**Who and why**
- We are a reforestation contractor and build our own field equipment.
- Our crews seed burnt slopes that they can't walk. They need a multi-rotor drone that carries tree seed and drops it on command.

**Payload and flight**
- 2.5 kg of seed, about 5.5 litres loose; single seeds up to 25 × 12 mm
- Drops of no more than 15 seeds
- 12 minutes of hover with full load, at no more than 1,500 W
- Take-off mass under 11.5 kg
- It must stay airborne if one rotor fails.

**Size and handling**
- Ready to fly: under 1.6 m from tip to tip
- Stowed without tools into a vehicle bay 800 × 800 mm and 600 mm high
- The seed container comes off for cleaning with hand tools, without opening the electronics.

**Landing**
- A drifting landing may put 165 N on one side's landing gear, with half as much sideways as upward. Nothing may bend for good.
- In flight the gear must clear scrub: at least 300 mm above the seed outlet, within 15 s.

**Must fit**
- Our 22.2 V, 16 Ah packs: 192 × 77 × 66 mm, 2.0 kg

**Environment and safety**
- Dry weather, with dust from seed and ash
- The pilot can stop all rotors by radio, and a person beside the aircraft can stop them by hand.

**Volume, cost and maker**
- 10 a year
- Middle price: a crew must be able to afford spares, but the cheapest build isn't the aim.
- Our own small machine and prototype shop builds it. It can't lay up carbon, and ten a year won't pay for hard tooling for plastic parts.

---

**What the brief loads**

At the 11.5 kg limit the aircraft weighs 113 N. The landing case splits into 74 N outward and 148 N upward on one skid. My mass budget is 4.6 kg of aircraft, 2.0 kg of battery, 0.8 kg of hopper and 2.5 kg of seed: 9.9 kg.

**Staying up with a dead rotor**

1. *Eight rotors of 25 N.* They give 200 N. If one fails, its opposite can't simply be idled: both turn the same way, and without spin the other six would give only 100 N against 113 N. Shared over seven, the thrust is 4 × 25 + 21 + 2 × 10 = 141 N. A six-rotor layout would fly on four, so each would need 35 N for the same reserve: larger motors, and arms with two fifths more moment.

2. *381 mm propellers on a 1,050 mm circle.* Neighbouring shafts are 402 mm apart, which leaves 21 mm between discs. The span is 1,050 + 381 = 1,431 mm.

3. *Direct-drive 4114 motors, 500 W.* Hover may take 1,500 / 8 = 188 W each. I estimate that full thrust needs the motor's 0.5 N·m peak. Torque rises with thrust, so the 14 N of hover at the mass limit takes 0.28 N·m against 0.36 N·m rated. The wash cools the open motors and the controllers' finned heat sinks.

**Eight arms in an 800 mm bay**

4. *The arms fold down.* Folded up, a 380 mm arm on a hinge 401 mm high would reach 780 mm, over the 600 mm limit. Folded sideways, along the hub's rim, the motors would stand on an 818 mm circle: too wide.

5. *Arm tube 16 × 32 mm, 1 mm wall, 6063-T6.* Thrust bends it by 25 N × 371 mm / 590 mm³ = 16 MPa. We can't lay up such a section in carbon, so it is aluminium. A round tube of equal stiffness would be 30 mm wide, so it would block more wash and need a wider hinge.

6. *Thrust closes the hinge.* It presses the root fitting on the bracket's bridge, 27.5 mm above a 4 mm pin: 9.5 N·m / 27.5 mm = 345 N. The latch holds only against the arm's weight and its jolt in a landing. Its tongue is a strut that points at its own pin, with a 4° wedge tip that a spring drives in until play is gone. Pressing the lever frees the arm.

7. *Folding blades.* They turn on brass bushes, and wave springs hold them where they are put.

**Legs that rise but don't rest on their motor**

8. *Over-centre links.* Fixed legs fail the 300 mm clearance. A motor geared directly to the leg would have to hold the landing: 73.8 N × 348 mm + 147.6 N × 93.2 mm = 39.4 N·m. Instead a nut on an M4 screw swings the leg 75° through two links. With the leg down, the links stand 1 mm past centre and the nut lies at the end of its grooves, so the landing goes into the housing.

9. *Trunnions sized by that landing.* The links act on a 12.9 mm lever, so they carry 3,050 N. The brass nut therefore has 7.94 mm trunnions with rounded roots.

10. *Small gear motor.* It gives 0.036 N·m, or 90 N at the nut with 28% screw efficiency. Lifting takes about 0.35 N·m / 11.9 mm = 30 N. The stroke is 24.9 mm at 2.45 mm/s: 10 s. The screw locks itself.

11. *Housing tied to both plates.* The hub has two plates of 7075, 40 mm apart: the upper is 1.5 mm thick, the lower 2.5 mm. Two M3 screws hold each housing inboard. Outboard, two M3 × 50 screws pass through both plates, so the lower one doesn't carry the leg alone.

**Seeds that bridge**

12. *A stroking gate, not an open shutter.* Seeds 25 mm long bridge over windows only 30 mm deep. Two vanes turn 90° over two windows, and fingers on their shaft break the bridge at each stroke. I estimate ten seeds a stroke. Rubber lips fold round a caught seed.

13. *Servo above the seed.* It gives 0.6 N·m running and 1.8 N·m stalled. My estimate for the worst jam is 1.7 N·m, so the margin is thin. The jam must be measured with real seed before release, and a stronger servo fitted if it takes more.

14. *Six-sided hopper.* It is 386 mm over corners at the waist and holds about 6.5 litres below the filling port. Flat panels print on their outer faces without support. The funnel slopes at 53°.

15. *Rails in slit clamps.* The hopper hangs on two 12 mm tubes. With eight pinch bolts slack and the servo's lead unplugged, the rails slide out and the hopper comes free.

**Power, leads and compass**

16. *One 30 A fuse per arm, no common fuse.* One arm's fault leaves seven rotors and the flight controller. The pack gives 1,500 W / 22.2 V = 68 A in hover, through a connector rated at 110 A.

17. *Loops in the hub.* Folding draws about 35 mm of each arm lead out of its loop. Plugs at the rim let an arm come off without soldering.

18. *Compass on the top plate,* midway between two arms' leads. There is no mast to fold, but it sits closer to the currents.

**Making ten a year**

- Laser-cut 7075: hub plates, motor plates, battery tray, blade caps
- Milled 6061: retract housings, bearing blocks, leg sockets, rail hangers, latches. Milled 7075: links, blade holders
- Turned: stainless pins and lead screws; brass nuts and bushes
- Aged for an hour at 480 °C after turning: leg pins
- Powder-printed PA12, with pin bores reamed afterwards: brackets, root fittings, trays, tees, rail clamps, gate, cable clamp
- Filament-printed PETG: hopper panels, floor, spout
- Pressed EPDM: skid cushions, from one mould with a core
- Laser-cut: plywood lid, foam pads, rubber lips
- Sawn and drilled 6063: arm tubes
- Coiled stainless wire: latch springs
- Etched and soldered: power board
- Bought: motors, blades, speed controllers, servo, gear motors, round carbon tubes, electronics, fasteners

**Assembly and service**

1. Fit the power board, with leads already soldered, then standoffs and hinge brackets to the lower plate.
2. Bond and screw each arm, fit its motor, and pin it in.
3. Build the retracts round their greased screws and hang them. Add battery tray and rail hangers.
4. Plug in the arms, fit the top plate and tie screws, then the latches.
5. Clamp in the legs and stick on the electronics.
6. Bond the hopper on its floor and dowels, fit spout, gate and lid, and slide in the rails.
7. Fit blades last, then the battery.

**Check against the brief**

- Seed load: met; 2.5 kg, 6.5 litres against 5.5. The filling port has no cover yet; it needs one, to keep seed in and ash out.
- Drops of no more than 15 seeds: to be tested; about ten expected of the largest. Smaller seeds may not bridge but pour through, so narrower windows must be worked out for them. The last 5 to 35 seeds may stay on the floor.
- Hover: 1,500 W for 0.2 h takes 300 Wh of the pack's 355 Wh. That 1,500 W is enough isn't shown: at 10.4 kg the ideal power is about 700 W, so blades, motors and controllers together must reach 47%. To be tested in flight.
- Take-off mass: met; 9.9 kg by budget, about 10.4 kg when the pieces are summed.
- One rotor out: enough thrust on paper; control to be tested. At the mass limit four motors must then give 20 N each, which takes 0.40 N·m against 0.36 N·m rated, so the pilot must land soon; how soon has to be worked out from the windings' heating.
- Span: met, 1,431 mm.
- Stowed: met, about 630 × 570 × 470 mm with the blades along the arms. On level ground four arms touch the floor at about 82° of fold.
- Landing at 165 N: met on paper at mid-skid, not shown on one cushion, and still the main risk, so the gear needs a load test before flight. A cushion 210 mm from the leg adds 148 N × 210 mm = 31 N·m from the upward load and 74 N × 210 mm = 16 N·m from the sideways load, for which tee, leg clamp and housing must first be calculated. I estimate that a 1.5 mm lower plate would yield at a rail hanger's screw from 88 N. Bending stress falls with the square of the thickness, so 2 mm would hold only 156 N; the 2.5 mm plate holds 88 × (2.5 / 1.5)² = 244 N and costs 0.2 kg. A printed latch would yield from 143 N. In 6061 it is five times as strong, but it has no side skirts, which would keep a cutter out of its hinge slots, so 5 mm bears on its pin instead of 7.6 mm: 143 × 5 × 5 / 7.6 = 470 N. The 6 mm leg pin sees 52 MPa in shear, but about 530 MPa in bending if its load spreads evenly. Soft 303 would yield near 240 MPa, so the pin is of 17-4PH steel, aged to yield above 1,000 MPa.
- Gear clearance: met; 306 mm above the outlet at the leg sockets' clamp ears, the lowest point, in 10 s.
- Hopper removal: met, with hand tools and a closed hub. The aircraft must then be lifted off the hopper.
- Battery: met; 77 × 192 × 66 mm fits its 112 × 224 mm tray and straps, 7.5 mm under the plate.
- Dust: to be tested. The retracts are open below, outward for the raised leg, and inboard for the leads; the motors aren't sealed. If grit stiffens the lead screws, the housings need covers.
- Stopping: met by radio, whose kill command takes the throttle from all eight speed controllers. By hand, missed in practice: the arming switch and battery plug are at the hub, so a hand must reach in under the turning blades. It needs a guarded stop button on a fold-out rod that ends beyond the blades, between two arms; the rod's length must be worked out against the 1.6 m span and the vehicle bay.
- Volume: met; no hard tooling for plastics.
- Cost: not costed, so affordable spares are unproven; the parts list must be priced.

Two more trade-offs. The spout ends 33 mm above the ground, so the aircraft still needs a flat, hard landing place; the crews have yet to say whether they have one. If it ended 25 mm lower, its mouth would be narrower, but in a drifting landing it could catch and tip the aircraft. If it ended 7 mm higher, the raised gear would be less than 300 mm above it. The compass may see about 18 µT from the leads at peak current, against the earth's field of 25 to 65 µT. That can turn the heading by tens of degrees, so it must be corrected from the current sensor, or the compass put on a mast, and its heading must be checked under power.

I still have to draw the stop button, its rod and the filling port's cover into the model below, and I won't release it for flight until they are in.

design.py (build123d, millimetres) builds the pieces and their assembly, and ends with product, the parts list, where each made piece names the folder of its shop programs. Its other words: bodies: what moves as one, the first standing still; joins: how the copies of a body hold; joints: a tree, each at 0 in the pose drawn; stops: copies that meet at the end of a range; loops: pins that close a linkage; couples: gears, screws, belts and cables; springs: their two ends; cables: drawn only; order: each copy with the way it comes from, and how far; show: about six seconds of the product at work; carries: the load of its use; yearly: how many are made in a year; spec: the ratings, loads, sizes and flows of such a product; drives: what moves each axis; tools: tool points with their payload; balances: it walks, flies, swims or balances. Part 1 of 3:

FILE: design.py
"""Eight-rotor seed-spreading drone: folding arms, retracting legs, and a hexagonal hopper with a rotary gate."""
import math

from build123d import *


def sin(angle):
    return math.sin(math.radians(angle))


def cos(angle):
    return math.cos(math.radians(angle))


def polar(radius, angle):
    return radius * cos(angle), radius * sin(angle)


def pair(x, y):
    return [(x, -y), (x, y)]


def four(x, y):
    return pair(x, y) + pair(-x, y)


def mirrored(half):
    """A whole outline from its half at +y."""
    return half + [(x, -y) for x, y in reversed(half) if y]


UP = (Align.CENTER, Align.CENTER, Align.MIN)
DOWN = (Align.CENTER, Align.CENTER, Align.MAX)
CUT = Mode.SUBTRACT
FLIP = Rot(180, 0, 0)
TO_Y, FROM_Y, TO_X, FROM_X = Rot(-90, 0, 0), Rot(90, 0, 0), Rot(0, 90, 0), Rot(0, -90, 0)  # a part's z along +y, -y, +x, -x
LEAD_IN = 0.3


def lead_ins(d, *mouths, size=LEAD_IN):
    """Chamfers the mouths of a bore; each mouth's z points into it."""
    with Locations(*mouths):
        Cone(d / 2 + size, d / 2, size, align=UP, mode=CUT)


def both_ends(length):
    """The mouths of a bore along y through the origin."""
    return Pos(0, -length / 2, 0) * TO_Y, Pos(0, length / 2, 0) * FROM_Y


# ---- Fasteners
M3, M3_CLEAR, M3_CORE, TAP_RUNOUT = 3, 3.4, 2.5, 1.5
M25, M25_CLEAR, M25_CORE = 2.5, 2.9, 2.05
WASHER_D, WASHER_T, WASHER_SEAT_D = 7, 0.5, 7.6  # ISO 7089 M3
INSERT_D, INSERT_L, INSERT_HOLE_L, SHORT_INSERT_L = 4, 5.7, 7, 4  # M3 heat-set inserts
PILOT_29, PILOT_22 = 2.3, 1.7  # for thread-forming screws 2.9 and 2.2
PIN_D, LEG_PIN_D, PIN_PLAY, PIN_GRIP = 4, 6, 0.04, 30  # hinge pins of arms and legs
PIN_BRIM, PIN_HEAD_H, PIN_TIP, PIN_FLOAT = 1.5, 1.2, 1.5, 0.35
CLIPS, CLIP_PLAY = {PIN_D: (3.2, 0.6, 7), LEG_PIN_D: (5, 0.7, 11)}, 0.05  # DIN 6799 by its pin: groove, thickness, outside

# ---- Hub
WHEELBASE = 1050
ARM_ANGLES = [22.5 + 45 * k for k in range(8)]
HUB_Z = 390  # clearance under the frame
PLATE_T = 1.5
LOWER_T = 2.5  # the lower plate is thicker: a landing bends it at the rail hangers' screws
PLATE_GAP = 40
DECK_Z = HUB_Z + LOWER_T
ROOF_Z = DECK_Z + PLATE_GAP
TOP_Z = ROOF_Z + PLATE_T
PLATE_R, PLATE_FLAT = 169, 155
RECESS_W, RECESS_ANGLES = 48, (45, 90, 135, 225, 270, 315)
TOP_WINDOW = [(32, 0), (113, 23), (123, 12)]  # half of a drop-shaped window
TOP_WINDOW_ANGLES = (0, 45, 135, 180, 225, 315)
FRONT_WINDOW_Y, FRONT_WINDOW = -113, (26, 38)
LOWER_WINDOW = [(87, 14), (116, 21), (120, 9)]
LOWER_EYE_D, ARM_NOTCH_R, ARM_NOTCH_W = 76, 143, 17
GROMMET_HOLE, GROMMET_BORE, GROMMET_D, GROMMET_LIP = 16, 12, 19, 1.5  # a low lip, which still squeezes through the thicker plate
GROMMETS = [polar(72, a) for a in (45, 225, 315)]
STANDOFFS = four(71, 30) + pair(0, 143)
LEG_STANDOFF_X, LEG_STANDOFF_Y = 148, 12
LEG_STANDOFF_D = 8  # a steel screw runs through both plates and each plain standoff into the retract

# ---- Arm hinge; sizes from the hinge pin, x outward
HINGE_R, HINGE_Z = 151, 401
DIHEDRAL = 4.5
CHEEK_GAP, CHEEK_IN, CHEEK_OUT = 16.4, -31, 10
BOLT_X, BOLT_Y, POST_R = 7, 12, 4.2
FOOT_X, FOOT_SCREW_L = -26, 9.5
BRACKET_FEET = pair(BOLT_X, BOLT_Y) + pair(FOOT_X, BOLT_Y)
BRIDGE_IN, STOP_X, BRIDGE_Z = -18.5, -2, 25
ROOT_BOSS_R, ROOT_TOP = 6, 30
TAIL_W, TAIL_TIP, TAIL_SOLE, TAIL_KNEE = 7, -23.5, -7, -14
CATCH_X, CATCH_Z, WEDGE = -19.5, 7, 4  # the tongue's tip is a self-locking wedge: its spring drives it in until the root is tight on the bridge
CATCH_HEAD, CATCH_L, CATCH_SET = 2, 6, 1  # the catch is a screw's head, set with a spanner through the bracket's window to take up the prints' scatter
LATCH_X, LATCH_RISE, FINGER_W, LATCH_TURN = -14, 7, 11, 11
LATCH_Z = TOP_Z + LATCH_RISE - HINGE_Z
CATCH_ANGLE = math.degrees(math.atan2(LATCH_X - CATCH_X, LATCH_Z - CATCH_Z))  # the tongue is a strut that points at its pin, so load can't open it
TONGUE_L = math.hypot(LATCH_X - CATCH_X, LATCH_Z - CATCH_Z)
TONGUE_W, TONGUE_ROOT, TONGUE_TIP = 5, 7, 5
WEDGE_SPARE = 0.5  # under the shut latch's heel, so that the wedge can follow wear
LUG_W, LUG_R, LUG_PLAY = 2.6, 4.5, 0.3  # one each side of the tongue
LUG_Y = TONGUE_W / 2 + LUG_PLAY + LUG_W / 2
PIN_NECK_D, PIN_NECK_W, KEEPER_L = 3.4, 3, 5  # a set screw stands in the neck of the latch pin
LATCH_TIP = 28
SPRING_X, SPRING_D, SPRING_WIRE, SPRING_COILS = 8, 4, 0.6, 8  # from the latch pin; 11 N as fitted, 3.5 N at the finger
SPRING_SEAT, SPRING_L, SPRING_FREE = 1.5, 11, 14
LATCH_SLOT_X, LATCH_SLOT, LUG_SLOT = -13.5, (20, 6), (10, 11.8)

# ---- Arm; x along the tube from the hinge pin
TUBE_W, TUBE_H, TUBE_R, TUBE_WALL = 16, 32, 6.5, 1
TUBE_RISE, TUBE_X, TUBE_L = 12.5, 8, 330
PLUG_PLAY, PLUG_L = 0.3, 38  # both plugs are bonded in with epoxy, which fills their play
ROOT_SCREWS, TIP_SCREWS = (16, 31), (6, 30)  # from the tube's ends
TUBE_HOLE_D = 2.4
WIREWAY_W, WIREWAY_H, WIREWAY_Z = 8, 7.5, 7.5

# ---- Motor mount; sizes from the middle of the motor plate's top
MOUNT_RISE, TRAY_H, TRAY_WALL = 6.5, 13, 1.5
MOUNT_OUTLINE = [(-35, 18), (-24, 19), (-7, 26), (12, 26), (24, 23), (33, 21.5), (33, 13.5), (25, 8)]
MOUNT_SCREWS = pair(-29, 14) + pair(28, 17.5)
NECK_WAY_W, LEAD_NOTCH_X, AIR_SLOT = 10, -25, (10, 5)
NOSE_WINDOW, NOSE_WINDOW_AT = (8, 8, 3), (26, 6)
ESC_X, ESC, ESC_Z = 4, (38, 24, 4), TRAY_WALL - TRAY_H
SINK, FINS, FIN_T = (32, 19, 4.5), 7, 1  # the speed controller's heat sink hangs through the tray's floor into the rotor's wash
MOTOR_PLUG_AT, MOTOR_PLUG, MOTOR_SOCKET_L, MOTOR_NOSE = (17.5, 6), (11, 7, 5), 5.5, (9.4, 4, 3.4)  # MR30, from where its halves meet
VENT, VENT_Y, VENT_PITCH = (4, 8), 17.5, 6.5  # the motor draws air in beside the speed controller

# ---- Motor 4114
BELL_D, BELL_Z, BELL_RIM_Z, BELL_SEAT_Z, BELL_SEAT_D = 46, 4, 22, 28, 17
MOTOR_BASE_D, MOTOR_BASE_T, MOTOR_PCD = 38, 3.5, 25
STATOR_D, STATOR_H, STATOR_Z, COIL_END, SLOTS, POLES = 41, 14, 5.8, 1.6, 18, 24
SHAFT_D, BEARING_TUBE_D, BEARING_TUBE_H = 4, 13, 21
MOTOR_BEARING_D, MOTOR_BEARING_W = 9, 4  # bearing 684
MOTOR_SCREWS = [polar(MOTOR_PCD / 2, 45 + 90 * k) for k in range(4)]
HOLDER_SCREWS = pair(0, 6)

# ---- Propeller 15 x 5.2 inch
PROP_D, PROP_PITCH, PIVOT_R = 381, 132, 25
HOLDER_T, HOLDER_W, HOLDER_HUB_D, HOLDER_END_D = 4, 8, 19, 11
CAP_T, CAP_W, CAP_HUB_D = 1.5, 6, 10
BLADE_ROOT_T, BLADE_ROOT_D = 5, 12  # a blade pulls with 860 N at 8400 rpm: 70 MPa at the bore, in a moulding that bears 180
BLADE_BORE, BUSH_PLAY, BUSH_BORE = 5, 0.05, 3.1
WAVE_D, WAVE_BORE, WAVE_T = 8, 5.3, 1.7  # wave spring as fitted: 11 to 19 N over the blade root's tolerance
BUSH_L = BLADE_ROOT_T + WAVE_T
BLADE_L = PROP_D / 2 - PIVOT_R
BLADE_Z = BELL_SEAT_Z + HOLDER_T + BLADE_ROOT_T / 2
CAP_Z = BELL_SEAT_Z + HOLDER_T + BUSH_L
BLADE_EDGE_T = 0.5
BLADE_SHANK = [  # x from the pivot, leading edge, trailing edge, thickness, share of the pitch angle
    (2, 5.4, -5.4, 4.9, 0), (9, 5.7, -5.7, 4.9, 0), (16, 6.5, -8.5, 4.8, 0.2), (23, 7.6, -15.5, 4.5, 0.55), (30, 8.4, -23.5, 4.1, 0.85), (37, 8.7, -27, 3.8, 0.97), (44, 8.6, -27, 3.6, 1)]
BLADE_SPAN = [BLADE_SHANK[-1], (74, 7.8, -22.5, 3, 1), (105, 7, -18, 2.4, 1), (135, 6.2, -13.5, 1.7, 1), (BLADE_L, 5.4, -9, 1, 1)]
BLADE_LAG, BLADE_LEAD = 125, 157  # a blade folds until it meets its holder
ROTOR_POSES = [  # the holder's angle to its arm, and how far each blade is folded
    (38, -88, 93), (7, 43, -140), (75, -12, -15), (38, 50, 18), (5, -111, -105), (-62, -53, 35), (-92, -109, 73), (-127, 5, -26)]
MOTOR_X = (WHEELBASE / 2 - HINGE_R + (TUBE_RISE + MOUNT_RISE + BLADE_Z) * sin(DIHEDRAL)) / cos(DIHEDRAL)
TIP_X = TUBE_X + TUBE_L - MOTOR_X  # the tube's end, from the motor

# ---- Retract; sizes from the leg's pivot, x outward. A nut on a screw draws the leg up by two links.
# With the leg down the links stand just past centre and the nut lies at the end of its grooves, so a landing loads the housing and not the screw.
LEG_X, LEG_Z, SPLAY, LEG_SWING = 148, 361, 15, 75
HOUSING_TOP = HUB_Z - LEG_Z
HOUSING_OUTLINE = [(-84, HOUSING_TOP), (-84, 6), (-40, 6), (-30, -4), (-2, -10), (9, -7), (13, 3), (22, 9), (22, HOUSING_TOP)]
HOUSING_HALF = PIN_GRIP / 2
HOUSING_BOLTS = [(-26, 1), (-71, 25)]
HOUSING_FOOT_X, HOUSING_FOOT_Y, HOUSING_TAP_L, TIE_TAP_L = -79, 11.5, 5.5, 8  # the inner screws lie between two of the hub's standoffs
TIE_HOLE_L = 9  # flat-bottomed, for a bottoming tap, so that it ends above the nut's groove
HOUSING_WAIST, HOUSING_WAIST_X, HOUSING_WAIST_Z = 8, -35, 20.5
ROOM_IN, ROOM_OUT, ROOM_Z, ROOM_Y, MOUTH_Z = -20.5, 20, 22, 8.4, 14
SCREW_Z, SCREW_D, SCREW_PITCH, SCREW_TIP_X = 15, 4, 0.7, 18.5  # M4 lead screw
CRANK_X, CRANK_Z, CRANK_PIN_D, CRANK_PIN_L, CRANK_PRESS = 8, -18, 6, 16, 0.02  # ISO 2338, across the leg
CRANK_DOWN, CRANK_UP = [(CRANK_X * cos(a) - CRANK_Z * sin(a), CRANK_X * sin(a) + CRANK_Z * cos(a)) for a in (SPLAY, SPLAY + LEG_SWING)]
PAST_CENTRE = 1
LINK_W, LINK_WAIST, LINK_T, LINK_BORE, LINK_PLAY = 10, 4.6, 3, 6.05, 0.1  # the waist passes the leg's eye
LINK_HEAD_D = 12  # the eye on the trunnion
LINK_L = math.hypot(PAST_CENTRE, SCREW_Z - CRANK_DOWN[1])
LINK_ANGLE = math.degrees(math.acos(PAST_CENTRE / LINK_L))
NUT_X = CRANK_DOWN[0] + PAST_CENTRE
NUT_STROKE = NUT_X - CRANK_UP[0] + math.sqrt(LINK_L ** 2 - (SCREW_Z - CRANK_UP[1]) ** 2)
NUT_D, NUT_W, NUT_L = 11, 10, 23.4
TRUNNION_D, TRUNNION_PLAY, TRUNNION_ROOT_R = 8, 0.06, 0.8  # a landing bends each trunnion between its link and its groove
GROOVE_Y, CHANNEL_W = 11.9, 10
BLOCK_X, BLOCK_W, THRUST_D, THRUST_W = -29, 17, 13, 5  # bearing 624
COUPLING_D, COUPLING_L, COLLAR_D, COLLAR_L, SET_SCREW_X, SET_SCREW_L = 8, 11, 6, 1, -7, 3
GEARMOTOR_X, GEARMOTOR_L, GEARMOTOR_W, GEARMOTOR_H = -42.2, 24, 12, 10  # N20
D_SHAFT_D, D_SHAFT_FLAT, D_SHAFT_L, D_BORE, D_BORE_L = 3, 1, 10, 3.05, 9.3
TERMINAL_X, TERMINAL_L = 4, 3
POCKET_PLAY, POCKET_R = 0.1, 1.6  # a 3 mm cutter leaves these corners

# ---- Leg; z along the leg from its pivot
LEG_D, LEG_WALL, LEG_TUBE_L, LEG_SEAT_Z = 25, 1, 319, -30
SKID_D, SKID_L, CUSHION_D, CUSHION_L, CUSHION_END = 16, 445, 26, 31, 3
LEG_L = (LEG_Z - CUSHION_D / 2) / cos(SPLAY)
TANG_W, TANG_X, TANG_ROOT_R, TANG_FLARE_R, EYE_R, EYE_W = NUT_W, 12.5, 2, 4.5, 5.5, 16.6
SOCKET_D, SHOULDER_Z, SOCKET_END_Z, SOCKET_LEAD_IN, TUBE_PLAY, CLAMP_PLAY = 30, -26, -63, 0.6, 0.3, 0.1
EAR_X, EAR_TIP, EAR_W, EAR_ROOT_R, EAR_SEAT_D, EAR_BOLTS_Z = -18, -22, 12, 6.5, 6.5, (-43, -57)
SLIT, SLIT_END_Z = 2.2, -31
TEE_L, TEE_SKID_D, TEE_LEG_D, TEE_H = 45, 20, 29, 42
TEE_SEAT_Z = LEG_L + LEG_SEAT_Z - LEG_TUBE_L
TEE_BOLT_Z, TEE_BOLT_Y, TEE_BOSS_D, TEE_WEB = 34, 18, 7, 7  # the web inside the leg bears its bolt
LEG_GRIP, SKID_GRIP = 31.4, 21.4  # over the bosses

# ---- Payload rails and battery
RAIL_X, RAIL_Z, RAIL_D, RAIL_L = 77.5, 348, 12, 295  # 12 mm rails, 155 apart
HANGER_Y, HANGER_W, HANGER_T, HANGER_FOOT, HANGER_SCREW_X = 100, 28, 6, 10, 9
HANGER_TOP, HANGER_BORE, HANGER_TAP_L = HUB_Z - RAIL_Z, RAIL_D + CLAMP_PLAY, 7.5
HANGER_WINDOW_R, HANGER_WINDOW_Z, HANGER_SLIT, HANGER_BOLT_Z, HANGER_END_Z = 9, 13, 2.2, -10, -15
HANG_X, HANG_Y, CLAMP_W, CLAMP_D, CLAMP_SEAT = 88, 46, 10, 18, 3.5
CLAMP_EAR_W, CLAMP_BOLT_Z, CLAMP_TOP = 10, 11.5, 16  # with the pinch bolts slack the rails slide out, and the hopper comes off
BATTERY = (77, 192, 66)
TRAY_POSTS, TRAY_POST_L, BATTERY_TRAY = four(50, 34), 75, (112, 224)  # the posts stand clear of the straps
BATTERY_Z = HUB_Z - TRAY_POST_L
STRAP_Y, STRAP_W, STRAP_T, STRAP_LAP = 68, 38, 1.5, 50

# ---- Hopper; radii over the hexagon's corners
WAIST_R, WAIST_Z, BAND_R, BAND_Z, NECK_R, NECK_Z = 193, 218, 110, 306, 64, 69
FACETS = [60 * k for k in range(6)]
PORT_R, PORT_FACET = 39, 300
PANEL_T, RIB_T, RIB_DEPTH, RIB_EDGE_R, RIM_W = 1.4, 1.8, 7, 0.5, 13
EDGE_BREAK = 0.3  # blunts the mitres, and leaves a line for the adhesive
DOWEL_D, DOWEL_L, DOWEL_PLAY, DOWEL_IN, DOWEL_Y, DOWEL_BOSS = 3, 8, 0.2, 8, 70, 8  # ISO 2338, two across each panel's waist
LID_T, LID_HOLE, LID_HOLE_D = 3, (62, 22), 10
HANG_SPACER_L, SPACER_D = 30, 6
FLOOR_T, FLOOR_SCREW_R = 4, 49.5
FLOOR_SCREW_Z = NECK_Z - FLOOR_T + 0.04  # the heads lie just under flush
SPOUT_R, SPOUT_H, SPOUT_WALL, SPOUT_DECK, SPOUT_TURN = 45.5, 32, 1.6, 3, 13  # ends 33 above the ground, so that it doesn't catch in a drifting landing
SPOUT_Z = NECK_Z - FLOOR_T
SPOUT_SCREWS = [polar(21, a) for a in (110, 160, 290, 340)]  # a driver reaches them through the mouth

# ---- Gate: two vanes over two windows in the floor, with stirring fingers on their shaft.
# Seeds of 25 x 12 bridge over any opening that this neck can have, so the gate doses by strokes: each breaks the bridge and drops about ten.
WINDOW_R0, WINDOW_R1, WINDOW_EDGE, GATE_TURN = 12, 42.5, 2, 90
VANE_R, VANE_T, VANE_GAP, VANE_LAP = 44, 5, 0.4, 3
LIP_X, LIP_FREE, LIP_GRIP, LIP_T, LIP_Z = 10, 14, 5, 2, 1.6  # a rubber lip on each closing edge folds round a caught seed
JOURNAL_D, JOURNAL_PLAY, GATE_SHAFT_D, GATE_BORE = 12, 0.5, 16, 12
STIRRER_R, STIRRER_Z, STIRRER_TIP_Z, STIRRER_D, STIRRER_TIP_D = 45, 10, 20, 10, 5.5  # a finger over each vane
SERVO_L, SERVO_W, SERVO_AXIS, SERVO_UP, SERVO_DOWN = 40.4, 20, 10.1, 10, 26.7  # standard servo
SERVO_EARS, SERVO_EAR_T, SERVO_HOLES = 54.5, 2.5, (49.5, 10)
SERVO_MID = SERVO_AXIS - SERVO_L / 2
SERVO_SCREWS = [(SERVO_MID + x, y) for x, y in four(SERVO_HOLES[0] / 2, SERVO_HOLES[1] / 2)]
SERVO_POST_L = 30  # the servo hangs under the lid, above the seed
SERVO_Z = BAND_Z - SERVO_POST_L
SERVO_LEAD_Z = SERVO_Z + SERVO_DOWN - 4
HORN_L, HORN_W, HORN_FACE, HORN_T = 36, 9, 16.6, 3
HORN_PLAY, HORN_FLOAT, HEAD_WALL = 0.2, 1.5, 2.5  # the horn floats in the gate's head and only turns it
SERVO_PLUG, SERVO_PLUG_Z = (4, 8, 25), 318

# ---- Electrics
BOARD_R, BOARD_T, BOARD_RISE = 56, 2, 6
BOARD_Z = DECK_Z + BOARD_RISE
BOARD_TOP, BOARD_SCREW_R = BOARD_Z + BOARD_T, 47
BOARD_SCREWS = [polar(BOARD_SCREW_R, 90 * k) for k in range(4)]
BRANCH_R, BRANCH_Y, BRANCH_HOLE_D = 47, 5.5, 2.2  # each arm's pair of solder holes, plus at +y
MAIN_PLUS, MAIN_MINUS, MAIN_HOLE_D = (9, -29), (-9, -29), 5
FUSE_R = 40  # one fuse for each arm, under the board
BOARD_PLUGS = {"controller": (-15, 31), "retracts": (0, 33), "servo": (15, 31)}  # keyed JST XH
PLUG_H = 8
GRIP_W, GRIP_T, GRIP_H, GRIP_THROAT = 9, 3, 9.5, 2.6  # the ring that grips the arms' leads above their solder joints
ARM_PLUG_AT, ARM_PLUG, ARM_PLUG_NOSE, ARM_POLES = (132, 26, 417), (15.6, 8.2, 8), (13.4, 6, 7.5), 7.2  # XT60 beside each bracket, from where its halves meet
MAIN_D, CHARGE_D, BRANCH_D, PHASE_D, PLUG_LEAD_D, SIGNAL_D, CORE_D = 6.5, 4.5, 3.4, 2.5, 2.5, 2, 1.4  # leads
SOCKET_AT, SOCKET_BODY, SOCKET_SCREW_X, POLE_PITCH = (0, -118), (26, 13), 18, 13  # QS8
SOCKET_H, SOCKET_FLANGE, SOCKET_DROP, PLUG_GRIP = 9.5, 3, 12, 13
SENSOR_AT, SENSOR_D, SENSOR_T, SENSOR_EYE_Z = (POLE_PITCH / 2, -76), 15, 12, 424
RETRACT_BOX_AT, RETRACT_BOX = (0, 98), (32, 47, 9.5)
CARRIER, PAD_T, CUBE_W, CUBE_H = (44, 94, 12.5), 1.5, 38, 16
CARRIER_Z = TOP_Z + PAD_T
PORT, PORT_X, PORT_Y, PORT_ROW = (9, 4.5, 4), 12, 38, 10  # the carrier's sockets
RECEIVER_AT, RECEIVER = (13, -70), (20, 34, 15)
GNSS_AT, GNSS = (-30, 73), (18, 18, 4.5)
COMPASS_AT, COMPASS = (0, 122), (16, 16, 4)  # midway between two arms' leads, and far from the battery's
ARMING_AT, ARMING = (-14, -138), (14, 12, 12)
RADIO_AT, RADIO = (47.5, -99), (14, 24, 40)
ANTENNA_Z, ANTENNA_L, ANTENNA_DROOP = 19, 82, 22
CHARGE_AT, CHARGE_LEAN, CHARGE_PLUG = (129, -60, 289), 30, (10, 16, 28)  # hangs on the battery's second lead
BALANCE_AT, BALANCE_PLUG = (-12, -116, 323), (20, 5, 20)  # hangs on the battery's balancing lead
AERIAL_AT, AERIAL_LEAN, AERIAL_D, AERIAL_L = (-2, -158, 265), (-37, 13, 0), 9, 40  # hangs on the radio receiver's lead, against the hopper


# ======================================================================== Hub
def plate_outline():
    with BuildSketch() as outline:
        Circle(PLATE_R)
        Rectangle(2 * PLATE_FLAT, 3 * PLATE_R, mode=Mode.INTERSECT)
        with Locations(*[Rot(0, 0, a) for a in RECESS_ANGLES]):
            Polygon(*mirrored([(PLATE_FLAT, RECESS_W / 2), (PLATE_R + 1, RECESS_W / 2 + 10)]), align=None, mode=CUT)
        fillet(outline.vertices(), 4)
    return outline.sketch


def window(half, radius):
    with BuildSketch() as drop:
        Polygon(*mirrored(half), align=None)
        fillet(drop.vertices(), radius)
    return drop.sketch


def latch_slot():
    """For the tongue and the spring, and wider for the lugs."""
    with BuildSketch() as slot:
        with Locations((LATCH_SLOT_X, 0)):
            Rectangle(*LATCH_SLOT)
        with Locations((LATCH_X, 0)):
            Rectangle(*LUG_SLOT)
        fillet(slot.vertices(), 1)
    return slot.sketch


def make_top_plate():
    outline, drop, slot = plate_outline(), window(TOP_WINDOW, 3), latch_slot()
    with BuildPart() as plate:
        with BuildSketch():
            add(outline)
            with Locations(*[Rot(0, 0, a) for a in TOP_WINDOW_ANGLES]):
                add(drop, mode=CUT)
            with Locations((0, FRONT_WINDOW_Y)):
                RectangleRounded(*FRONT_WINDOW, 5, mode=CUT)
            with PolarLocations(HINGE_R, 8, ARM_ANGLES[0]):
                with Locations(*pair(BOLT_X, BOLT_Y)):
                    Circle(M3_CLEAR / 2, mode=CUT)
                add(slot, mode=CUT)
            with Locations(*STANDOFFS, *four(LEG_STANDOFF_X, LEG_STANDOFF_Y)):
                Circle(M3_CLEAR / 2, mode=CUT)
        extrude(amount=PLATE_T)
    return plate.part


HANGER_SCREWS = [p for dx in (-HANGER_SCREW_X, HANGER_SCREW_X) for p in four(RAIL_X + dx, HANGER_Y)]
HOUSING_SCREWS = four(LEG_X + HOUSING_FOOT_X, HOUSING_FOOT_Y)
SOCKET_SCREWS = [(SOCKET_AT[0] + dx, SOCKET_AT[1]) for dx in (-SOCKET_SCREW_X, SOCKET_SCREW_X)]


def make_lower_plate():
    outline, drop = plate_outline(), window(LOWER_WINDOW, 4)
    with BuildPart() as plate:
        with BuildSketch():
            add(outline)
            Circle(LOWER_EYE_D / 2, mode=CUT)
            with PolarLocations(0, 4, 45):
                add(drop, mode=CUT)
            with Locations(*GROMMETS):
                Circle(GROMMET_HOLE / 2, mode=CUT)
            with PolarLocations(ARM_NOTCH_R + 20, 8, ARM_ANGLES[0]):  # room for the folded arms
                RectangleRounded(40, ARM_NOTCH_W, 1.5, mode=CUT)
            with PolarLocations(HINGE_R, 8, ARM_ANGLES[0]):
                with Locations(*BRACKET_FEET):
                    Circle(M3_CLEAR / 2, mode=CUT)
            with Locations(*STANDOFFS, *four(LEG_STANDOFF_X, LEG_STANDOFF_Y), *HOUSING_SCREWS, *HANGER_SCREWS, *TRAY_POSTS, *BOARD_SCREWS, *SOCKET_SCREWS):
                Circle(M3_CLEAR / 2, mode=CUT)
            with Locations(SOCKET_AT):
                RectangleRounded(SOCKET_BODY[0] + 0.6, SOCKET_BODY[1] + 0.6, 1, mode=CUT)
        extrude(amount=LOWER_T)
    return plate.part


def make_power_board():
    with BuildPart() as board:
        with BuildSketch():
            Circle(BOARD_R)
            with Locations(*BOARD_SCREWS):
                Circle(3.2 / 2, mode=CUT)
            with Locations(MAIN_PLUS, MAIN_MINUS):
                Circle(MAIN_HOLE_D / 2, mode=CUT)
            with PolarLocations(BRANCH_R, 8, ARM_ANGLES[0]), Locations(*pair(0, BRANCH_Y)):
                Circle(BRANCH_HOLE_D / 2, mode=CUT)
        extrude(amount=BOARD_T)
    return board.part


def make_cable_clamp():  # z = 0 stands on the board
    with BuildPart() as ring:
        with BuildSketch(Plane.XY.offset(GRIP_H)):
            Circle(BOARD_SCREW_R + GRIP_W / 2)
            Circle(BOARD_SCREW_R - GRIP_W / 2, mode=CUT)
            with PolarLocations(BRANCH_R, 8, ARM_ANGLES[0]), Locations(*pair(0, BRANCH_Y)):
                Circle(BRANCH_D / 2, mode=CUT)
                Rectangle(GRIP_W, GRIP_THROAT, align=(Align.MIN, Align.CENTER), mode=CUT)
        extrude(amount=-GRIP_T)
        with Locations(*BOARD_SCREWS):
            Cylinder(3.5, GRIP_H, align=UP)
            Hole(M3_CLEAR / 2)
    return ring.part


def make_controller_pad():
    with BuildPart() as pad:
        with BuildSketch():
            RectangleRounded(CARRIER[0] - 6, CARRIER[1] - 10, 4)
        extrude(amount=PAD_T)
    return pad.part


# ======================================================================== Arm hinge
def make_hinge_bracket():
    low, high = DECK_Z - HINGE_Z, ROOF_Z - HINGE_Z
    with BuildPart() as bracket:
        with BuildSketch(Plane.XY.offset(low)):
            with Locations(((CHEEK_IN + CHEEK_OUT) / 2, 0)):
                RectangleRounded(CHEEK_OUT - CHEEK_IN, PIN_GRIP, 2)
            with Locations(*pair(BOLT_X, BOLT_Y)):
                Circle(POST_R)
        extrude(amount=PLATE_GAP)
        with BuildSketch(Plane.XZ):  # between the cheeks, leaving the bridge and a tie at the inner foot
            Polygon((FOOT_X, low), (CHEEK_OUT + 2, low), (CHEEK_OUT + 2, high), (STOP_X, high), (STOP_X, BRIDGE_Z), (BRIDGE_IN, BRIDGE_Z),
                    (BRIDGE_IN, high), (CHEEK_IN, high), (CHEEK_IN, low + 3), (FOOT_X, low + 3), align=None)
        extrude(amount=CHEEK_GAP / 2, both=True, mode=CUT)
        with BuildSketch(Plane.XZ) as lightening:
            Polygon((FOOT_X + 5, low + 5), (-7, low + 5), (-7, 6), (0, 11), (0, BRIDGE_Z - 4), (FOOT_X, BRIDGE_Z - 4), (FOOT_X, 7), (FOOT_X + 5, 4), align=None)
            fillet(lightening.vertices(), 2)
        extrude(amount=PIN_GRIP, both=True, mode=CUT)
        with BuildSketch(Plane.XZ):  # lugs for the latch
            with Locations((LATCH_X, high)):
                Rectangle(2 * LUG_R, LATCH_Z - high, align=(Align.CENTER, Align.MIN))
            with Locations((LATCH_X, LATCH_Z)):
                Circle(LUG_R)
        extrude(amount=LUG_Y + LUG_W / 2, both=True)
        with BuildSketch(Plane.XZ):  # the tongue passes between them, and through the bridge
            Polygon((BRIDGE_IN, BRIDGE_Z), (LATCH_X + 2.5, BRIDGE_Z), (LATCH_X + 2.5, high), (LATCH_X + LUG_R, high), (LATCH_X + LUG_R, LATCH_Z + LUG_R),
                    (BRIDGE_IN, LATCH_Z + LUG_R), align=None)
        extrude(amount=LUG_Y - LUG_W / 2, both=True, mode=CUT)
        with Locations((LATCH_X + SPRING_X, 0, high)):
            Hole(SPRING_D / 2 + 0.2, SPRING_SEAT)
        with Locations(Plane.XZ):
            Hole(PIN_D / 2)
            with Locations((LATCH_X, LATCH_Z)):
                Hole(PIN_D / 2)
        lead_ins(PIN_D, *both_ends(PIN_GRIP), *[Pos(LATCH_X, 0, LATCH_Z) * mouth for mouth in both_ends(2 * LUG_Y + LUG_W)])
        with Locations(*[(x, y, high) for x, y in pair(BOLT_X, BOLT_Y)]):
            Hole(INSERT_D / 2, INSERT_HOLE_L + 0.5)
        with Locations(*[(x, y, low) for x, y in BRACKET_FEET]):
            Cylinder(PILOT_29 / 2, FOOT_SCREW_L, align=UP, mode=CUT)
    return bracket.part


def make_latch():
    sole = -LATCH_RISE
    tip_z = (sole + LATCH_TIP * sin(LATCH_TURN)) / cos(LATCH_TURN)  # meets the top plate when pressed
    rise = TONGUE_TIP / 2 * math.tan(math.radians(WEDGE))
    with BuildPart() as latch:
        with BuildSketch(Plane.XZ) as side:
            Polygon((-11.5, sole + WEDGE_SPARE), (-3, sole + WEDGE_SPARE / 2), (6, sole + 1.8), (13, sole + 3.2), (LATCH_TIP, tip_z), (29.5, 1.5), (26.5, 4.5), (14, 4.5), (4, 7), (-3, 7), (-11.5, -1), align=None)
            fillet(side.vertices().filter_by(lambda v: v.Y > -1.2), 2.5)
        extrude(amount=FINGER_W / 2, both=True)
        chamfer(latch.edges().filter_by(lambda e: abs(e.center().Y) > FINGER_W / 2 - 0.01), 0.6)
        with BuildSketch(Plane.XZ), Locations(Rot(0, 0, -CATCH_ANGLE)):  # tongue
            Polygon((TONGUE_ROOT / 2, 0), (-TONGUE_ROOT / 2, 0), (-TONGUE_TIP / 2, -TONGUE_L - rise), (TONGUE_TIP / 2, rise - TONGUE_L), align=None)
        extrude(amount=TONGUE_W / 2, both=True)
        for y in (-LUG_Y, LUG_Y):  # room for the lugs, open at the side for the cutter
            with BuildSketch(Plane.XZ.offset(y)):
                Circle(LUG_R + 0.5)
                Polygon((LUG_R + 0.5, 0), (-LUG_R - 0.5, 0), (-LUG_R - 0.5, sole), (LUG_R + 2.1, sole), align=None)
            extrude(amount=LUG_W / 2 + LUG_PLAY, both=True, mode=CUT)
        with Locations((SPRING_X, 0, ROOF_Z - SPRING_SEAT + SPRING_L - TOP_Z - LATCH_RISE)):
            Cylinder(SPRING_D / 2 + 0.4, SPRING_L, align=DOWN, mode=CUT)
        Cylinder(M25_CORE / 2, LATCH_RISE, align=UP, mode=CUT)  # drilled at the core size, and tapped M2.5
        with Locations(Plane.XZ):
            Hole(PIN_D / 2)
        lead_ins(PIN_D, *both_ends(TONGUE_W))
    return latch.part


def make_latch_pin():
    with BuildPart() as pin:
        Cylinder((PIN_D - PIN_PLAY) / 2, FINGER_W)
        chamfer(pin.edges().filter_by(GeomType.CIRCLE), LEAD_IN)
        with BuildSketch(Plane.XZ), Locations((PIN_NECK_D / 2, 0)):
            Rectangle(1, PIN_NECK_W, align=(Align.MIN, Align.CENTER))
        revolve(axis=Axis.Z, mode=CUT)
    return pin.part


def make_latch_spring():
    with BuildPart() as spring:
        with BuildSketch():
            Circle(SPRING_D / 2)
            Circle(SPRING_D / 2 - SPRING_WIRE, mode=CUT)
        extrude(amount=SPRING_L)
    return spring.part


def headed_pin(d):
    (groove_d, clip_t, _), head = CLIPS[d], d / 2 + PIN_BRIM
    groove, r = -PIN_GRIP - PIN_FLOAT, (d - PIN_PLAY) / 2
    end = groove - clip_t - CLIP_PLAY - PIN_TIP
    with BuildPart() as pin:
        with BuildSketch(Plane.XZ):
            Polygon((0, end), (r - 0.4, end), (r, end + 0.4), (r, 0), (head, 0), (head, PIN_HEAD_H - 0.3), (head - 0.3, PIN_HEAD_H), (0, PIN_HEAD_H), align=None)
            with Locations((groove_d / 2, groove)):
                Rectangle(1, clip_t + CLIP_PLAY, align=(Align.MIN, Align.MAX), mode=CUT)
        revolve(axis=Axis.Z)
    return pin.part


def make_hinge_pin():
    return headed_pin(PIN_D)


def make_leg_pin():
    return headed_pin(LEG_PIN_D)


TUBE_LINE = Rot(0, -DIHEDRAL, 0) * Pos(0, 0, TUBE_RISE)  # the tube's centre line, from the hinge pin
PLUG = (TUBE_W - 2 * TUBE_WALL - PLUG_PLAY, TUBE_H - 2 * TUBE_WALL - PLUG_PLAY, TUBE_R - TUBE_WALL)
CATCH = Pos(CATCH_X, 0, CATCH_Z) * Rot(0, CATCH_ANGLE - WEDGE, 0) * Pos(0, 0, -CATCH_HEAD)  # under the catch screw's head


def make_root_fitting():
    across = Plane(TUBE_LINE * Plane.YZ.location)
    shoulder = [(TUBE_LINE * Pos(TUBE_X, 0, z)).position for z in (-TUBE_H / 2, TUBE_H / 2)]
    seat = CATCH * Pos(0, 0, -CATCH_SET)
    shelf = [(x, seat.position.Z - (x - seat.position.X) * math.tan(math.radians(CATCH_ANGLE - WEDGE))) for x in (TAIL_KNEE, TAIL_TIP)]
    with BuildPart() as root:
        with BuildSketch(Plane.XZ):
            Polygon((0, -ROOT_BOSS_R), *[(p.X, p.Z) for p in shoulder], (STOP_X + 3, ROOT_TOP), (STOP_X, ROOT_TOP), (STOP_X, BRIDGE_Z - 1), (-ROOT_BOSS_R, 10),
                    (-ROOT_BOSS_R, 0), align=None)
            Circle(ROOT_BOSS_R)
        extrude(amount=TUBE_W / 2, both=True)
        with BuildSketch(Plane.XZ) as tail:  # its round tip pushes the latch aside as the arm comes up
            Polygon((0, -ROOT_BOSS_R), (0, 11), (-7, 11), *shelf, (TAIL_TIP, TAIL_SOLE), align=None)
            fillet(tail.vertices().sort_by_distance((TAIL_TIP, TAIL_SOLE))[0], 6)
        extrude(amount=TAIL_W / 2, both=True)
        with Locations(seat):
            Hole(M3_CORE / 2, CATCH_L + 0.5)  # the catch screw forms its own thread, and turns stiffly in it
        with BuildSketch(across.offset(TUBE_X)):
            RectangleRounded(*PLUG)
        extrude(amount=PLUG_L)
        chamfer(root.faces().sort_by(Axis.X)[-1].edges(), 0.6)
        with BuildSketch(across.offset(-ROOT_BOSS_R)):
            with Locations((0, WIREWAY_Z)):
                RectangleRounded(WIREWAY_W, WIREWAY_H, 2)
        extrude(amount=TUBE_X + PLUG_L + ROOT_BOSS_R, mode=CUT)
        with BuildSketch(across.offset(TUBE_X + 6)):
            with Locations((0, -WIREWAY_Z)):
                RectangleRounded(WIREWAY_W, WIREWAY_H, 2)
        extrude(amount=PLUG_L, mode=CUT)
        with Locations(*[TUBE_LINE * Pos(TUBE_X + x, 0, 0) * Rot(90, 0, 0) for x in ROOT_SCREWS]):
            Hole(PILOT_22 / 2)
        with Locations(Plane.XZ):
            Hole(PIN_D / 2)
        lead_ins(PIN_D, *both_ends(TUBE_W))
    return root.part


# ======================================================================== Arm and rotor
TUBE_HOLES = (*ROOT_SCREWS, *[TUBE_L - x for x in TIP_SCREWS])


def make_arm_tube():
    with BuildPart() as tube:
        with BuildSketch(Plane.YZ):
            RectangleRounded(TUBE_W, TUBE_H, TUBE_R)
            RectangleRounded(TUBE_W - 2 * TUBE_WALL, TUBE_H - 2 * TUBE_WALL, TUBE_R - TUBE_WALL, mode=CUT)
        extrude(amount=TUBE_L)
        with Locations(Plane.XZ), Locations(*[(x, 0) for x in TUBE_HOLES]):
            Hole(TUBE_HOLE_D / 2)
    return tube.part


def mount_outline():
    with BuildSketch() as outline:
        Polygon(*mirrored(MOUNT_OUTLINE), align=None)
        fillet(outline.vertices().filter_by(lambda v: abs(v.X) < 30), 9)
        fillet(outline.vertices().filter_by(lambda v: abs(v.X) > 32), 3.5)
    return outline.sketch


def make_motor_tray():
    outline = mount_outline()
    with BuildPart() as tray:
        with BuildSketch(Plane.XY.offset(-TRAY_H)):
            add(outline)
        extrude(amount=TRAY_H - PLATE_T)
        chamfer(tray.faces().sort_by(Axis.Z)[0].edges(), 0.8)
        with BuildSketch(Plane.XY.offset(TRAY_WALL - TRAY_H)):
            add(outline)
            offset(amount=-TRAY_WALL)
            with Locations(*MOUNT_SCREWS):
                RectangleRounded(10, 9, 4, mode=CUT)
            with Locations((LEAD_NOTCH_X, 0)):  # solid between the neck and the inner screws
                Rectangle(20, 50, align=(Align.MAX, Align.CENTER), mode=CUT)
        extrude(amount=TRAY_H, mode=CUT)
        with BuildSketch(Plane.YZ.offset(TIP_X)):  # neck
            with Locations((0, -(TRAY_H + PLATE_T) / 2)):
                RectangleRounded(TUBE_W, TRAY_H - PLATE_T, 1)
        extrude(amount=MOUNT_OUTLINE[0][0] + TRAY_WALL - TIP_X)
        with BuildSketch(Plane.YZ.offset(TIP_X)):
            with Locations((0, -MOUNT_RISE)):
                RectangleRounded(*PLUG)
        extrude(amount=-PLUG_L)
        chamfer(tray.faces().sort_by(Axis.X)[0].edges(), 0.6)
        with BuildSketch(Plane.YZ.offset(TIP_X - PLUG_L)):
            with Locations((0, WIREWAY_Z - MOUNT_RISE)):
                RectangleRounded(WIREWAY_W, WIREWAY_H, 2)
        extrude(amount=PLUG_L, mode=CUT)
        with BuildSketch(Plane.YZ.offset(TIP_X - PLUG_L)):
            with Locations((0, -WIREWAY_Z - MOUNT_RISE)):
                RectangleRounded(WIREWAY_W, WIREWAY_H, 2)
        extrude(amount=PLUG_L - 4, mode=CUT)
        with BuildSketch(Plane.XZ):  # the leads ramp down into the tray
            Polygon((TIP_X, 0), (TIP_X, -3), (-30, -9), (LEAD_NOTCH_X, -11), (LEAD_NOTCH_X, 0), align=None)
        extrude(amount=NECK_WAY_W / 2, both=True, mode=CUT)
        with Locations((ESC_X, 0, -TRAY_H)), GridLocations(VENT_PITCH, 2 * VENT_Y, 4, 2):
            Box(*VENT, TRAY_WALL, align=UP, mode=CUT)
        with BuildSketch(Plane.XY.offset(-TRAY_H)), Locations((ESC_X, 0)):  # for the heat sink
            RectangleRounded(SINK[0] + 0.6, SINK[1] + 0.6, 0.5)
        extrude(amount=TRAY_WALL, mode=CUT)
        with Locations((*NOSE_WINDOW_AT, -PLATE_T)):
            Box(*NOSE_WINDOW, align=DOWN, mode=CUT)
        with Locations(*[(x, y, -PLATE_T) for x, y in MOUNT_SCREWS]):
            Hole(INSERT_D / 2, INSERT_HOLE_L)
        with Locations(Plane.XZ), Locations(*[(TIP_X - x, -MOUNT_RISE) for x in TIP_SCREWS]):
            Hole(PILOT_22 / 2)
    return tray.part


def make_motor_plate():
    outline = mount_outline()
    with BuildPart() as plate:
        with BuildSketch():
            add(outline)
            with Locations((LEAD_NOTCH_X, 0)):
                RectangleRounded(30, NECK_WAY_W, 2, align=(Align.MAX, Align.CENTER), mode=CUT)
            Circle(5, mode=CUT)  # clears the shaft's circlip
            with PolarLocations(MOTOR_PCD / 2, 4):
                SlotOverall(*AIR_SLOT, rotation=90, mode=CUT)  # air and phase leads to the speed controller
            with Locations(*MOTOR_SCREWS, *MOUNT_SCREWS):
                Circle(M3_CLEAR / 2, mode=CUT)
        extrude(amount=PLATE_T)
    return plate.part


def holder_outline():
    with BuildSketch() as outline:
        Rectangle(2 * PIVOT_R, HOLDER_W)
        Circle(HOLDER_HUB_D / 2)
        with GridLocations(2 * PIVOT_R, 0, 2, 1):
            Circle(HOLDER_END_D / 2)
        fillet(outline.vertices().filter_by(lambda v: abs(abs(v.Y) - HOLDER_W / 2) < 0.01), 5)
    return outline.sketch


def make_blade_holder():
    outline = holder_outline()
    with BuildPart() as holder:
        extrude(outline, HOLDER_T)
        with Locations((0, 0, HOLDER_T)):
            Hole(SHAFT_D / 2)
            with Locations(*HOLDER_SCREWS):
                Hole(M3_CLEAR / 2)
            with GridLocations(2 * PIVOT_R, 0, 2, 1):
                Hole(M3 / 2)
        lead_ins(SHAFT_D, Location())
    return holder.part


def make_holder_cap():
    with BuildPart() as cap:
        with BuildSketch() as strip:
            Rectangle(2 * PIVOT_R, CAP_W)
            Circle(CAP_HUB_D / 2)
            with GridLocations(2 * PIVOT_R, 0, 2, 1):
                Circle(HOLDER_END_D / 2)
            fillet(strip.vertices().filter_by(lambda v: abs(abs(v.Y) - CAP_W / 2) < 0.01), 5)
        extrude(amount=CAP_T)
        with GridLocations(2 * PIVOT_R, 0, 2, 1):
            Hole(BUSH_BORE / 2)
    return cap.part


def make_blade_bush():  # clamped between holder and cap
    with BuildPart() as bush:
        Cylinder((BLADE_BORE - BUSH_PLAY) / 2, BUSH_L, align=UP)
        chamfer(bush.edges().sort_by(Axis.Z)[-1], 0.2)
        Hole(BUSH_BORE / 2)
    return bush.part


def aerofoil(x, lead, trail, thick, share):
    """The blade's section at x: cambered, and set at the pitch angle."""
    slope = share * PROP_PITCH / (2 * math.pi * (x + PIVOT_R))
    upper, lower = [], []
    for s in (0, 0.04, 0.14, 0.3, 0.5, 0.7, 0.86, 0.96, 1):
        y = lead + (trail - lead) * s
        full = (1 - share) * (4 * s * (1 - s)) ** 0.35 + share * 2.6 * math.sqrt(s) * (1 - s)
        half = (BLADE_EDGE_T + (thick - BLADE_EDGE_T) * full) / 2
        z = y * slope + share * 0.12 * (lead - trail) * s * (1 - s)
        upper.append((y, z + half))
        lower.append((y, z - half))
    with BuildSketch(Plane.YZ.offset(x)) as section:
        with BuildLine():
            Spline(*upper)
            Line(upper[-1], lower[-1])
            Spline(*lower[::-1])
            Line(lower[0], upper[0])
        make_face()
    return section.sketch


def make_ccw_blade():
    shank, span = [aerofoil(*row) for row in BLADE_SHANK], [aerofoil(*row) for row in BLADE_SPAN]
    with BuildPart() as blade:
        loft(shank)
        loft(span)
        Cylinder(BLADE_ROOT_D / 2, BLADE_ROOT_T)
        Hole(BLADE_BORE / 2)
        lead_ins(BLADE_BORE, Pos(0, 0, BLADE_ROOT_T / 2) * FLIP)
    return blade.part


def make_cw_blade():
    other = make_ccw_blade()
    with BuildPart() as blade:
        add(other)
        mirror(about=Plane.XZ, mode=Mode.REPLACE)
    return blade.part


# ======================================================================== Retracts and legs
def housing_outline():
    with BuildSketch() as outline:
        Polygon(*HOUSING_OUTLINE, align=None)
        fillet(outline.vertices().filter_by(lambda v: v.Y < HOUSING_TOP), 5)
    return outline.sketch


def square_pocket(x0, x1, width):
    """A pocket on the screw's line, with relieved corners for a square part."""
    with BuildSketch() as pocket:
        with Locations(((x0 + x1) / 2, SCREW_Z)):
            Rectangle(x1 - x0, width)
            with Locations(*four((x1 - x0) / 2 - 1, width / 2 - 1)):
                Circle(POCKET_R)
    return pocket.sketch

def housing_pockets():
    """Each pocket in the parting face, with its depth."""
    with BuildSketch() as room:
        with Locations((ROOM_IN, ROOM_Z)):
            RectangleRounded(ROOM_OUT - ROOM_IN, 50, 3.5, align=(Align.MIN, Align.MAX))
        with Locations((0, MOUTH_Z)):
            RectangleRounded(40, 40, 3.5, align=(Align.MIN, Align.MAX))
    with BuildSketch() as groove:
        with Locations((NUT_X - NUT_STROKE / 2, SCREW_Z)):
            SlotOverall(NUT_STROKE + TRUNNION_D - TRUNNION_PLAY, TRUNNION_D)
    with BuildSketch() as channel:
        with Locations((ROOM_IN + 5, SCREW_Z)):
            Rectangle(80, CHANNEL_W, align=(Align.MAX, Align.CENTER))
    block = square_pocket(BLOCK_X, BLOCK_X + THRUST_W + POCKET_PLAY / 2, BLOCK_W + POCKET_PLAY)
    motor = square_pocket(GEARMOTOR_X - GEARMOTOR_L - POCKET_PLAY, GEARMOTOR_X, GEARMOTOR_W + POCKET_PLAY)
    return {"link room": (room.sketch, ROOM_Y), "channel": (channel.sketch, CHANNEL_W / 2), "motor pocket": (motor, GEARMOTOR_H / 2),
            "bearing pocket": (block, (BLOCK_W + POCKET_PLAY) / 2), "nut groove": (groove.sketch, GROOVE_Y)}


def housing_waist():
    with BuildSketch() as waist:
        with Locations((HOUSING_WAIST_X, HOUSING_WAIST_Z)):
            RectangleRounded(60, 30, 5, align=(Align.MAX, Align.MAX))
    return waist.sketch


HOUSING_TAPS = [(LEG_STANDOFF_X - LEG_X, LEG_STANDOFF_Y, TIE_TAP_L, TIE_HOLE_L), (HOUSING_FOOT_X, HOUSING_FOOT_Y, HOUSING_TAP_L, HOUSING_TAP_L + TAP_RUNOUT)]


def make_retract_half_a():  # lies on its parting face, z across the retract
    outline, pockets, waist = housing_outline(), housing_pockets(), housing_waist()
    with BuildPart() as half:
        extrude(outline, HOUSING_HALF)
        for pocket, depth in pockets.values():
            extrude(pocket, depth, mode=CUT)
        with BuildSketch(Plane.XY.offset(HOUSING_WAIST)):
            add(waist)
        extrude(amount=HOUSING_HALF, mode=CUT)
        Hole(LEG_PIN_D / 2)
        lead_ins(LEG_PIN_D, Pos(0, 0, HOUSING_HALF) * FLIP)
        with Locations(*HOUSING_BOLTS):
            Hole(M3_CLEAR / 2)
        for x, z, length, depth in HOUSING_TAPS:
            with Locations(Location((x, HOUSING_TOP, z), (-90, 0, 0))):
                Hole(M3 / 2, length)
                Hole(M3_CORE / 2, depth)
    return half.part


def make_retract_half_b():
    other = make_retract_half_a()
    with BuildPart() as half:
        add(other)
        mirror(about=Plane.XY, mode=Mode.REPLACE)
    return half.part


def block_outline():
    with BuildSketch() as outline:
        RectangleRounded(BLOCK_W, BLOCK_W, 1)
    return outline.sketch


def make_bearing_block():
    outline = block_outline()
    with BuildPart() as block:
        extrude(outline, THRUST_W)
        Hole(THRUST_D / 2)
        lead_ins(THRUST_D, Pos(0, 0, THRUST_W) * FLIP)
    return block.part


SCREW_L = SCREW_TIP_X - BLOCK_X
SCREW_THREAD_Z = THRUST_W - 1  # a lock nut on the thread clamps the bearing


def make_lead_screw():  # z = 0 is the shoulder for the bearing
    back, r = -COLLAR_L - COUPLING_L, SCREW_D / 2
    with BuildPart() as screw:
        with BuildSketch(Plane.XZ):
            Polygon((0, back), (COUPLING_D / 2 - 0.3, back), (COUPLING_D / 2, back + 0.3), (COUPLING_D / 2, -COLLAR_L), (COLLAR_D / 2, -COLLAR_L), (COLLAR_D / 2, 0),
                    (r, 0), (r, SCREW_L - 0.5), (r - 0.5, SCREW_L), (0, SCREW_L), align=None)
        revolve(axis=Axis.Z)
        with Locations((0, 0, back)):
            Cylinder(D_BORE / 2, D_BORE_L, align=UP, mode=CUT)
        with Locations(Location((0, COUPLING_D / 2, SET_SCREW_X), (-90, 0, 0))):
            Hole(M3 / 2, COUPLING_D)
    return screw.part


def make_trunnion_nut():
    with BuildPart() as nut:
        Cylinder((TRUNNION_D - TRUNNION_PLAY) / 2, NUT_L)
        chamfer(nut.edges().filter_by(GeomType.CIRCLE), LEAD_IN)
        Cylinder(NUT_D / 2, NUT_W)
        roots = nut.edges().filter_by(GeomType.CIRCLE).filter_by_position(Axis.Z, -NUT_W / 2, NUT_W / 2).sort_by(SortBy.RADIUS)[:2]
        fillet(roots, TRUNNION_ROOT_R)
        with Locations(Plane.YZ):
            Hole(SCREW_D / 2)
    return nut.part


def link_outline():
    with BuildSketch() as outline:
        Rectangle(LINK_L, LINK_WAIST, align=(Align.MIN, Align.CENTER))
        Circle(LINK_W / 2)
        with Locations((LINK_L, 0)):
            Circle(LINK_HEAD_D / 2)
        fillet(outline.vertices().filter_by(lambda v: abs(abs(v.Y) - LINK_WAIST / 2) < 0.01), 4)
    return outline.sketch


def make_leg_link():  # the crank pin at the origin, the chamfered face toward the nut
    outline = link_outline()
    with BuildPart() as link:
        extrude(outline, LINK_T)
        Hole(LINK_BORE / 2)
        lead_ins(LINK_BORE, Pos(0, 0, LINK_T) * FLIP)
        with Locations((LINK_L, 0)):
            Hole(TRUNNION_D / 2)
        lead_ins(TRUNNION_D, Pos(LINK_L, 0, LINK_T) * FLIP, size=TRUNNION_ROOT_R)  # clears the trunnion's root
    return link.part


def socket_plan():
    """The cup with its clamp ears, seen along the leg."""
    with BuildSketch() as plan:
        Circle(SOCKET_D / 2)
        RectangleRounded(-EAR_TIP, EAR_W, 1, align=(Align.MAX, Align.CENTER))
        fillet(plan.vertices().filter_by(lambda v: EAR_TIP + 2 < v.X < 0), EAR_ROOT_R)
    return plan.sketch


def socket_side():
    """The tang and the cup, seen along the pins."""
    half = [(EYE_R, 0), (TANG_X, CRANK_Z + 3), (TANG_X, SHOULDER_Z), (SOCKET_D, SHOULDER_Z), (SOCKET_D, SOCKET_END_Z)]
    with BuildSketch() as side:
        Polygon(*[(-x, z) for x, z in half], *half[::-1], align=None)
        fillet(side.vertices().filter_by(lambda v: abs(abs(v.X) - TANG_X) < 0.01), TANG_FLARE_R)
        Circle(EYE_R)
    return side.sketch


def make_leg_socket():
    plan, side = socket_plan(), socket_side()
    with BuildPart() as socket:
        with BuildSketch(Plane.YZ) as front:  # the tang runs between the links
            Rectangle(TANG_W, -SHOULDER_Z, align=(Align.CENTER, Align.MAX))
            with Locations((0, SHOULDER_Z)):
                Rectangle(2 * SOCKET_D, SHOULDER_Z - SOCKET_END_Z, align=(Align.CENTER, Align.MAX))
            fillet(front.vertices().sort_by_distance((0, SHOULDER_Z))[:2], TANG_ROOT_R)
        extrude(amount=SOCKET_D, both=True)
        with BuildSketch(Plane.XZ):
            add(side)
        extrude(amount=SOCKET_D, both=True, mode=Mode.INTERSECT)
        extrude(plan, SOCKET_END_Z, mode=Mode.INTERSECT)
        Cylinder(EYE_R, EYE_W, rotation=(90, 0, 0))
        with Locations((0, 0, LEG_SEAT_Z)):
            Cylinder((LEG_D + CLAMP_PLAY) / 2, 40, align=DOWN, mode=CUT)
        lead_ins(LEG_D + CLAMP_PLAY, Pos(0, 0, SOCKET_END_Z), size=SOCKET_LEAD_IN)
        with BuildSketch(Plane.YZ), Locations((0, SLIT_END_Z - 20)):
            SlotOverall(40, SLIT, rotation=90)
        extrude(amount=EAR_TIP, mode=CUT)
        with Locations(*[Pos(EAR_X, 0, z) * FROM_Y for z in EAR_BOLTS_Z]):
            Cylinder(M3 / 2, SOCKET_D, align=DOWN, mode=CUT)
            Cylinder(M3_CLEAR / 2, SOCKET_D, align=UP, mode=CUT)
            with Locations((0, 0, EAR_W / 2)):
                Cylinder(EAR_SEAT_D / 2, SOCKET_D, align=UP, mode=CUT)
        with Locations(Plane.XZ):
            Hole(LEG_PIN_D / 2)
            with Locations((CRANK_X, CRANK_Z)):
                Hole((CRANK_PIN_D - CRANK_PRESS) / 2)
        lead_ins(LEG_PIN_D, both_ends(EYE_W)[0], Pos(CRANK_X, 0, CRANK_Z) * both_ends(TANG_W)[0])
    return socket.part


def round_tube(d, length, hole_z=None):
    with BuildPart() as tube:
        with BuildSketch():
            Circle(d / 2)
            Circle(d / 2 - LEG_WALL, mode=CUT)
        extrude(amount=length)
        if hole_z:
            with Locations(Plane.YZ), Locations((0, hole_z)):
                Hole(M25_CLEAR / 2)
    return tube.part


LEG_HOLE_Z, SKID_HOLE_Z = TEE_BOLT_Z - TEE_SEAT_Z, SKID_L / 2 + TEE_BOLT_Y


def make_leg_tube():
    return round_tube(LEG_D, LEG_TUBE_L, LEG_HOLE_Z)


def make_skid():
    return round_tube(SKID_D, SKID_L, SKID_HOLE_Z)


def make_rail():
    return round_tube(RAIL_D, RAIL_L)


LEG_BOLT, SKID_BOLT = Pos(0, 0, TEE_BOLT_Z) * TO_X, Pos(0, TEE_BOLT_Y, 0) * TO_X  # z toward the head


def make_tee():
    with BuildPart() as tee:
        Cylinder(TEE_SKID_D / 2, TEE_L, rotation=(90, 0, 0))
        chamfer(tee.edges().filter_by(GeomType.CIRCLE), 0.6)
        with BuildSketch(Plane.XZ):
            Polygon((0, -2), (TEE_SKID_D / 2 - 1, -2), (TEE_LEG_D / 2, TEE_SEAT_Z + 1), (TEE_LEG_D / 2, TEE_H - 0.6), (TEE_LEG_D / 2 - 0.6, TEE_H), (0, TEE_H), align=None)
        revolve(axis=Axis.Z)
        with Locations(LEG_BOLT):
            Cylinder(TEE_BOSS_D / 2, LEG_GRIP)
        with Locations(SKID_BOLT):
            Cylinder(TEE_BOSS_D / 2, SKID_GRIP)
        with Locations((0, 0, TEE_H)):
            Hole((LEG_D + TUBE_PLAY) / 2, TEE_H - TEE_SEAT_Z)
        lead_ins(LEG_D, Pos(0, 0, TEE_H) * FLIP, size=0.7)
        with BuildSketch(Plane.XY.offset(TEE_SEAT_Z)):  # web inside the leg
            Circle((LEG_D - 2 * LEG_WALL - TUBE_PLAY) / 2)
            Rectangle(LEG_D, TEE_WEB, mode=Mode.INTERSECT)
        extrude(amount=TEE_BOLT_Z + 5 - TEE_SEAT_Z)
        with Locations(Plane.XZ):
            Hole((SKID_D + TUBE_PLAY) / 2)
        lead_ins(SKID_D, *both_ends(TEE_L), size=0.6)
        with Locations(LEG_BOLT, SKID_BOLT):
            Hole(M25_CLEAR / 2)
    return tee.part


CUSHION_BORE = SKID_D - 0.6  # stretched over the skid
CUSHION_GROOVES = (7, 15, 23)


def make_cushion():
    r = CUSHION_D / 2
    with BuildPart() as cushion:
        with BuildSketch(Plane.XZ) as section:
            Polygon((CUSHION_BORE / 2 + 0.7, 0), (r, 0), (r, CUSHION_L), (0, CUSHION_L), (0, CUSHION_L - CUSHION_END), (CUSHION_BORE / 2, CUSHION_L - CUSHION_END),
                    (CUSHION_BORE / 2, 1.5), align=None)
            fillet(section.vertices().group_by(Axis.X)[-1], 2.5)
            with Locations(*[(r + 0.3, z) for z in CUSHION_GROOVES]):
                Circle(1.7, mode=CUT)
        revolve(axis=Axis.Z)
    return cushion.part


# ======================================================================== Payload
def hanger_outline():
    with BuildSketch() as outline:
        side = [(HANGER_W / 2, HANGER_TOP), (HANGER_W / 2, 0), (HANGER_FOOT, -5), (HANGER_FOOT, HANGER_END_Z)]
        Polygon(*side, *[(-x, y) for x, y in side[::-1]], align=None)
        fillet(outline.vertices().filter_by(lambda v: v.Y < HANGER_TOP and v.Y > HANGER_END_Z), 4)
        chamfer(outline.vertices().group_by(Axis.Y)[0], 1.5)
    return outline.sketch


def hanger_window():
    with BuildSketch() as arch:
        with Locations((0, HANGER_WINDOW_Z)):
            Circle(HANGER_WINDOW_R)
            Rectangle(3 * HANGER_WINDOW_R, 2 * HANGER_WINDOW_R, align=(Align.CENTER, Align.MIN), mode=Mode.INTERSECT)
        fillet(arch.vertices().group_by(Axis.Y)[0], 2.2)
    return arch.sketch
